**Product:** a 90 degree punch (upper bending tool) for press brakes, sold in short segments

**Who needs it**
- Sheet metal shops folding channels, trays and small cabinets from thin steel. They need square corners, and clearance for flanges that are already bent.

**What it must do**
- Bottom mild steel up to 1 mm to 90 degrees, with an inside corner radius of 0.5 mm or less.
- Air bend 2 mm mild steel in a 16 mm V, to 95 degrees or more open.
- Front: clear a 12 mm return flange on a leg of 20 mm or more.
- Back: close a channel with a 40 mm web and 35 mm flanges. All these are inside sizes.
- Carry 50 tonnes per metre with a factor of 3 on yield in the body.
- Press on the holder's seat with less than 60 MPa.
- Show less than 0.5 degree of angle step between segments in an 8 mm V.
- Last 200,000 bends between regrinds.

**What it must fit**
- Euro clamps: tang 13 mm thick and 30 mm high; bend line 7 mm behind the tang's back face.
- The clamp's safety hook: a slot in the tang's front, 8 to 9 mm high and 3 to 4 mm deep, its upper wall 16 to 18 mm below the top.
- Holders with a sharp, square lower edge.
- Customers' other punches: 86 mm from shoulder to nose.
- 90 degree V dies.

**Handling and environment**
- Bend lengths made up in 100 mm steps; no segment over 2 kg.
- Indoor workshop, oily hands, rack storage, some damp.

**Business**
- 1,000 segments a year.
- Factory cost: 80 euros a segment or less.
- The maker is a mid-sized tooling firm with turning, grinding, wire erosion, welding, milling, sawing, press work and heat treatment. Outside suppliers offer castings, forgings, special profiles and coatings.

---

## What the bends ask of the tool

Air bending 2 mm mild steel in a 16 mm V takes about 1.42 × 450 × 2² / 16 = 160 N per mm of length. For 1 mm sheet in an 8 mm V it is 80 N/mm, but bottoming can take five times that, 400 N/mm. Both stay under the 50 tonnes a metre asked for. That is 490 N/mm, or 49 kN on a 100 mm segment.

When a bend is closed, both legs stand at 45 degrees from the nose. That fixes where the bent flanges arrive:

- Front: the tip of a 12 mm return on a 20 mm leg comes to (20 − 12)/√2 = 5.7 mm in front of the bend line, about 22.5 mm up.
- Back: the tip of a 35 mm flange on a 40 mm web comes to (40 − 35)/√2 = 3.5 mm behind the bend line, about 53 mm up.

Each flange point swings about the nose, so its closed position is the tightest one.

## Choosing the section

The clamp fixes the tang and the bend line, and the customers' other punches fix the working height. The body between shoulder and nose is mine to shape.

| Section | Flange clearance | Strength | Verdict |
|---|---|---|---|
| Plain block, 26 mm wide, with a 90 degree tip | Front: none, as a 20 mm leg lies wholly on the flank. Back: 40 − 6√2 = 31.5 mm | Ample | Misses both flanges |
| Deep gooseneck, 9 mm neck starting 5 mm behind the bend line | Front: more than asked. Back: 40 − 14√2 = 20 mm | 490/9 × (1 + 6 × 9.5/9) = 399 MPa, factor 1.6 on a yield of 650 MPa | Misses the back flange and factor 3 |
| Hollow on each side, neck under the load | Front 13.7 mm, back 41 mm | Factor 5.8 at 490 N/mm | Chosen |

A 14 mm neck would bring the gooseneck back to factor 3. Its back would then lie 19 mm behind the bend line, which clears still less there, and 39 mm behind the front face, which needs a bar over 40 mm thick where the chosen section needs 30 mm.

## Keeping the force over the nose

The shoulder runs from the tang's back face to the back of the body, 13 mm. The undercut in the root takes 1.06 mm of it, so 11.9 mm bears. The middle of that strip lies within 0.1 mm of the bend line, so the force hardly tilts the punch in its clamp. This is what sets the 26 mm body width. Seat pressure is 490/11.9 = 41 MPa.

The undercut is 1.5 mm wide and reaches 0.5 mm into the corner at 45 degrees, with a round floor. The grinding wheel runs out into it, and a sharp holder edge touches only the two ground faces. I estimate about 95 MPa at its floor, still to be tested.

## The two hollows

**Throat, in front.** It has a 16 mm radius and is deepest 17 mm above the nose, where it leaves a 9 mm neck. Its centre lies 25.5 mm along the closed front leg and 1.3 mm below that leg's inside face. The return on a 20 mm leg can therefore be √(16² − 5.5²) − 1.3 = 13.7 mm high. A 45 degree slope leads from the throat to the front face, 40.6 mm above the nose. It is parallel to the closed leg, so longer legs keep at least this clearance.

**Relief, behind.** It is a shallow arc 7 mm deep and 49.5 mm high, with a radius of about 47 mm. Where the 35 mm flange arrives, the surface is 4.4 mm away from it. A 5 mm lip above the relief keeps the shoulder's edge stout.

Two sections decide the strength:

- Neck: its middle is 1.5 mm off the line of force. 490/9 × (1 + 6 × 1.5/9) = 109 MPa at the throat.
- Relief: 19 mm of steel is left, with its middle 10.5 mm off the line. 490/19 × (1 + 6 × 10.5/19) = 111 MPa at the back, and about 60 MPa of tension at the front face.

The relief section is much thicker than the neck, yet it is stressed as highly, because the force passes 1 mm outside it.

## Nose and flanks

A 0.25 mm nose radius leaves room under the 0.5 mm corner limit. Its contact strip is 0.25 × √2 = 0.35 mm wide, so if the nose alone took the full rating it would see about 1,390 MPa. Steel with a yield of 650 MPa would flatten. The tip therefore needs hardening, also against wear over 200,000 bends, and the body does not.

The 90 degree flanks reach 6.8 mm forward and 6.0 mm back from the bend line. That covers dies up to a 12 mm V for bottoming.

## Steel and blank at 80 euros

| Choice | Options | Decision |
|---|---|---|
| Blank | Forging; special rolled profile; flat bar | Flat bar. A segment's length of 30 × 120 mm bar weighs 2.83 kg, of which 1.4 kg becomes chips, about 4 euros at 3 euros a kilo. A forging die at an assumed 15,000 euros adds 15 euros a piece in the first year, and the faces still need machining. 1.4 tonnes of punches a year is too little for a special profile |
| Steel | Through-hardened tool steel; 42CrMo4 | 42CrMo4. Tool steel at about 8 euros a kilo adds some 14 euros a blank |

| Piece | Material | Process |
|---|---|---|
| Punch, 1 off | Alloy steel 42CrMo4, core 28 to 32 HRC, tip 52 to 56 HRC | Milled from quenched and tempered flat bar, tip induction hardened and tempered, working faces ground, oiled |

What the steps ask of the shape:

- **Milling, three set-ups.** The section is the same from end to end and open from the sides. It leaves 2 mm a side in the bar. A 20 mm ball mill cuts the throat and the relief. The front flank and the slope are both at 45 degrees, so one 90 degree chamfer mill cuts them. The undercut is one pass of a 1.5 mm ball mill with the punch tilted.
- **Hardening.** About 3 mm deep at the tip, which has no inside corners. The nose stays blunt until it is ground. Neck and tang stay tough.
- **Grinding.** Front face, ends, tang, shoulder, flanks and nose. The hollows stay as milled.

## Segments that bend as one

In an 8 mm V near 90 degrees, the angle changes by about 0.25 radian per mm of nose height. Half a degree is then 0.035 mm. I match height and bend line within 0.02 mm along a set, which gives 0.3 degree. To reach this, the segments of a set are butted in one row and ground together.

A 100 mm length gives the steps asked for and weighs 1,820 mm² × 100 mm × 7.85 g/cm³ = 1.43 kg. A 200 mm piece would break the 2 kg limit.

## Hanging and fitting

The groove is 8.5 mm high and 3.5 mm deep, and starts 17 mm below the tang's top. Its upper wall hangs on the clamp's hook, so a loosened punch can't drop. Nothing is bought in but bar and oil, and there is nothing to assemble.

On the machine, the setter slides the segments in from the side, butts them, seats the shoulders with a light press into the die, and then clamps.

## Check against the brief

| Target | Verdict |
|---|---|
| Euro tang, bend line, hook slot, 86 mm height | Met: 13 × 30 mm, 7 mm; 8.5 × 3.5 mm at 17 mm; 86 mm |
| Sharp-edged holder | Met: root is undercut |
| 90 degree V dies | Met: 90 degree tip |
| Square bottomed bends, corner 0.5 mm or less | To be tested; nose is 0.25 mm |
| 2 mm air bend, 95 degrees or more open | To be tested; 2 to 4 degrees of springback expected |
| 12 mm return in front | Met: 13.7 mm on a 20 mm leg, more on longer ones |
| 40 × 35 mm channel | Met: flanges to 41 mm |
| 50 tonnes per metre, factor 3 in the body | Met by calculation: 5.8 |
| Seat under 60 MPa | Met: 41 MPa |
| Angle step under 0.5 degree | Met at the 0.02 mm match: 0.3 degree; each set is measured |
| 200,000 bends between regrinds | To be tested |
| 100 mm steps, 2 kg | Met: 1.43 kg |
| 80 euros | Not costed; flat bar, 42CrMo4 and tip-only hardening serve it |

Trade-offs I accept:

- A 90 degree tip can't overbend, so air bends stay open by the springback.
- The rating holds per mm of loaded length. A short workpiece must not get the whole segment's 49 kN.
- Bottoming 1.5 mm sheet may pass the rating, so the press needs its load limit set.
- Bare steel rusts if it isn't wiped with oil. A coat would alter the ground datum faces.
- Regrinding shortens the punch, so a set must be reground together and no longer matches other 86 mm punches.

design.py (build123d, millimetres) builds the pieces and their assembly, and ends with product, the parts list, where each made piece names the folder of its shop programs. Its other words: bodies: what moves as one, the first standing still; order: each copy with the way it comes from, and how far; stands: false if it is held, hung or bolted down; mounted: what a wall, door or bench holds; part_of: the larger machine; yearly: how many are made in a year; spec: the ratings, loads, sizes and flows of such a product.

FILE: design.py
"""90 degree press brake punch with a European tang: one plain segment."""
from math import cos, radians, sin, tan

from build123d import *


# x runs back from the front (operator's) face, y along the bend, z up from the nose.
LENGTH = 100
WIDTH = 26
HEIGHT = 86                 # working height, nose to shoulder
TANG_W, TANG_H = 13, 30     # Euro punch tang, for a Euro clamp
BEND_OFFSET = 7             # Euro punch: bend line behind the tang's back face
MATCH = 0.02                # working height and bend line agree within this along a set of segments
UNDERCUT_W, UNDERCUT_D = 1.5, 0.5   # in the tang's root: clears grinding wheel and holder's edge
UNDERCUT_ANGLE = 45
GROOVE_W, GROOVE_D = 8.5, 3.5   # takes the clamp's safety hook
GROOVE_DROP = 17            # top of the tang to the groove
TIP_ANGLE = 90
NOSE_R = 0.25
LIP = 5                     # flat between shoulder and back relief
RELIEF_H, RELIEF_D = 49.5, 7    # back relief, clears bent flanges
NECK = 9
THROAT_R, THROAT_Z = 16, 17     # front relief, clears return flanges
SLOPE = 45                  # from the front face into the throat
RATING = 490                # N a mm of length: 50 t/m

TOP = HEIGHT + TANG_H
GROOVE_Z = TOP - GROOVE_DROP - GROOVE_W / 2
BEND_X = TANG_W + BEND_OFFSET
FLANK = radians(TIP_ANGLE / 2)
APEX_Z = NOSE_R - NOSE_R / sin(FLANK)   # where the flanks would meet
RELIEF_R = RELIEF_H ** 2 / (8 * RELIEF_D) + RELIEF_D / 2
RELIEF_X = WIDTH - RELIEF_D + RELIEF_R
RELIEF_Z = HEIGHT - LIP - RELIEF_H / 2
THROAT_X = WIDTH - NECK - THROAT_R
BLEND_X = THROAT_X + THROAT_R * cos(radians(SLOPE))     # the slope is tangent to the throat
BLEND_Z = THROAT_Z + THROAT_R * sin(radians(SLOPE))
SLOPE_Z = BLEND_Z + BLEND_X / tan(radians(SLOPE))


def flank_z(x):
    """Height of the tip's flank at x."""
    return APEX_Z + abs(x - BEND_X) / tan(FLANK)


def make_punch():
    with BuildPart() as punch:
        with BuildSketch(Plane.XZ) as section:
            # Body with tip, shoulder and tang
            Polygon((BEND_X, APEX_Z), (WIDTH, flank_z(WIDTH)), (WIDTH, HEIGHT), (TANG_W, HEIGHT),
                    (TANG_W, TOP), (0, TOP), (0, flank_z(0)), align=None)
            # Nose
            fillet(section.vertices().sort_by(Axis.Y)[0], NOSE_R)
            # Undercut between tang and shoulder, with a round floor
            with Locations(Location((TANG_W, HEIGHT), UNDERCUT_ANGLE)):
                with Locations((UNDERCUT_W - UNDERCUT_D, 0)):
                    SlotOverall(2 * UNDERCUT_W, UNDERCUT_W, mode=Mode.SUBTRACT)
            # Safety groove
            with Locations((GROOVE_D / 2, GROOVE_Z)):
                Rectangle(GROOVE_D, GROOVE_W, mode=Mode.SUBTRACT)
            # Back relief
            with Locations((RELIEF_X, RELIEF_Z)):
                Circle(RELIEF_R, mode=Mode.SUBTRACT)
            # Throat and the slope into it
            with Locations((THROAT_X, THROAT_Z)):
                Circle(THROAT_R, mode=Mode.SUBTRACT)
            Polygon((0, THROAT_Z), (BLEND_X, BLEND_Z), (0, SLOPE_Z), align=None, mode=Mode.SUBTRACT)
        extrude(amount=LENGTH, dir=(0, 1, 0))
    return punch.part


if __name__ == "__main__":
    assembly = Compound(children=[
        Location((0, 0, 0)) * make_punch(),  # Punch-1
    ])

product = {
    "name": "90 degree press brake punch",
    "yearly": 1000,
    "part_of": "press brake",
    "stands": False,
    "mounted": ["Punch-1"],     # the machine's clamp holds it by tang and shoulder only
    # Bare and oiled: front face, tang, shoulder, tip and ends are ground, the rest stays as milled
    "pieces": {"Punch": {"folder": "punch", "material": "alloy steel 42CrMo4", "finish": "steel"}},
    "bodies": {"punch": ["Punch-1"]},
    "order": [{"put": ["Punch-1"]}],
    "spec": {
        "size": [WIDTH, LENGTH, TOP],
        "grams": 1430,
        "mates": [["Punch-1", "Euro punch"]],
        # The rated load lies along the whole nose; here it is one force at the middle
        "loads": [{"on": "Punch-1", "newtons": RATING * LENGTH, "way": [0, 0, 1], "at": [BEND_X, LENGTH / 2, 0]}],
    },
}
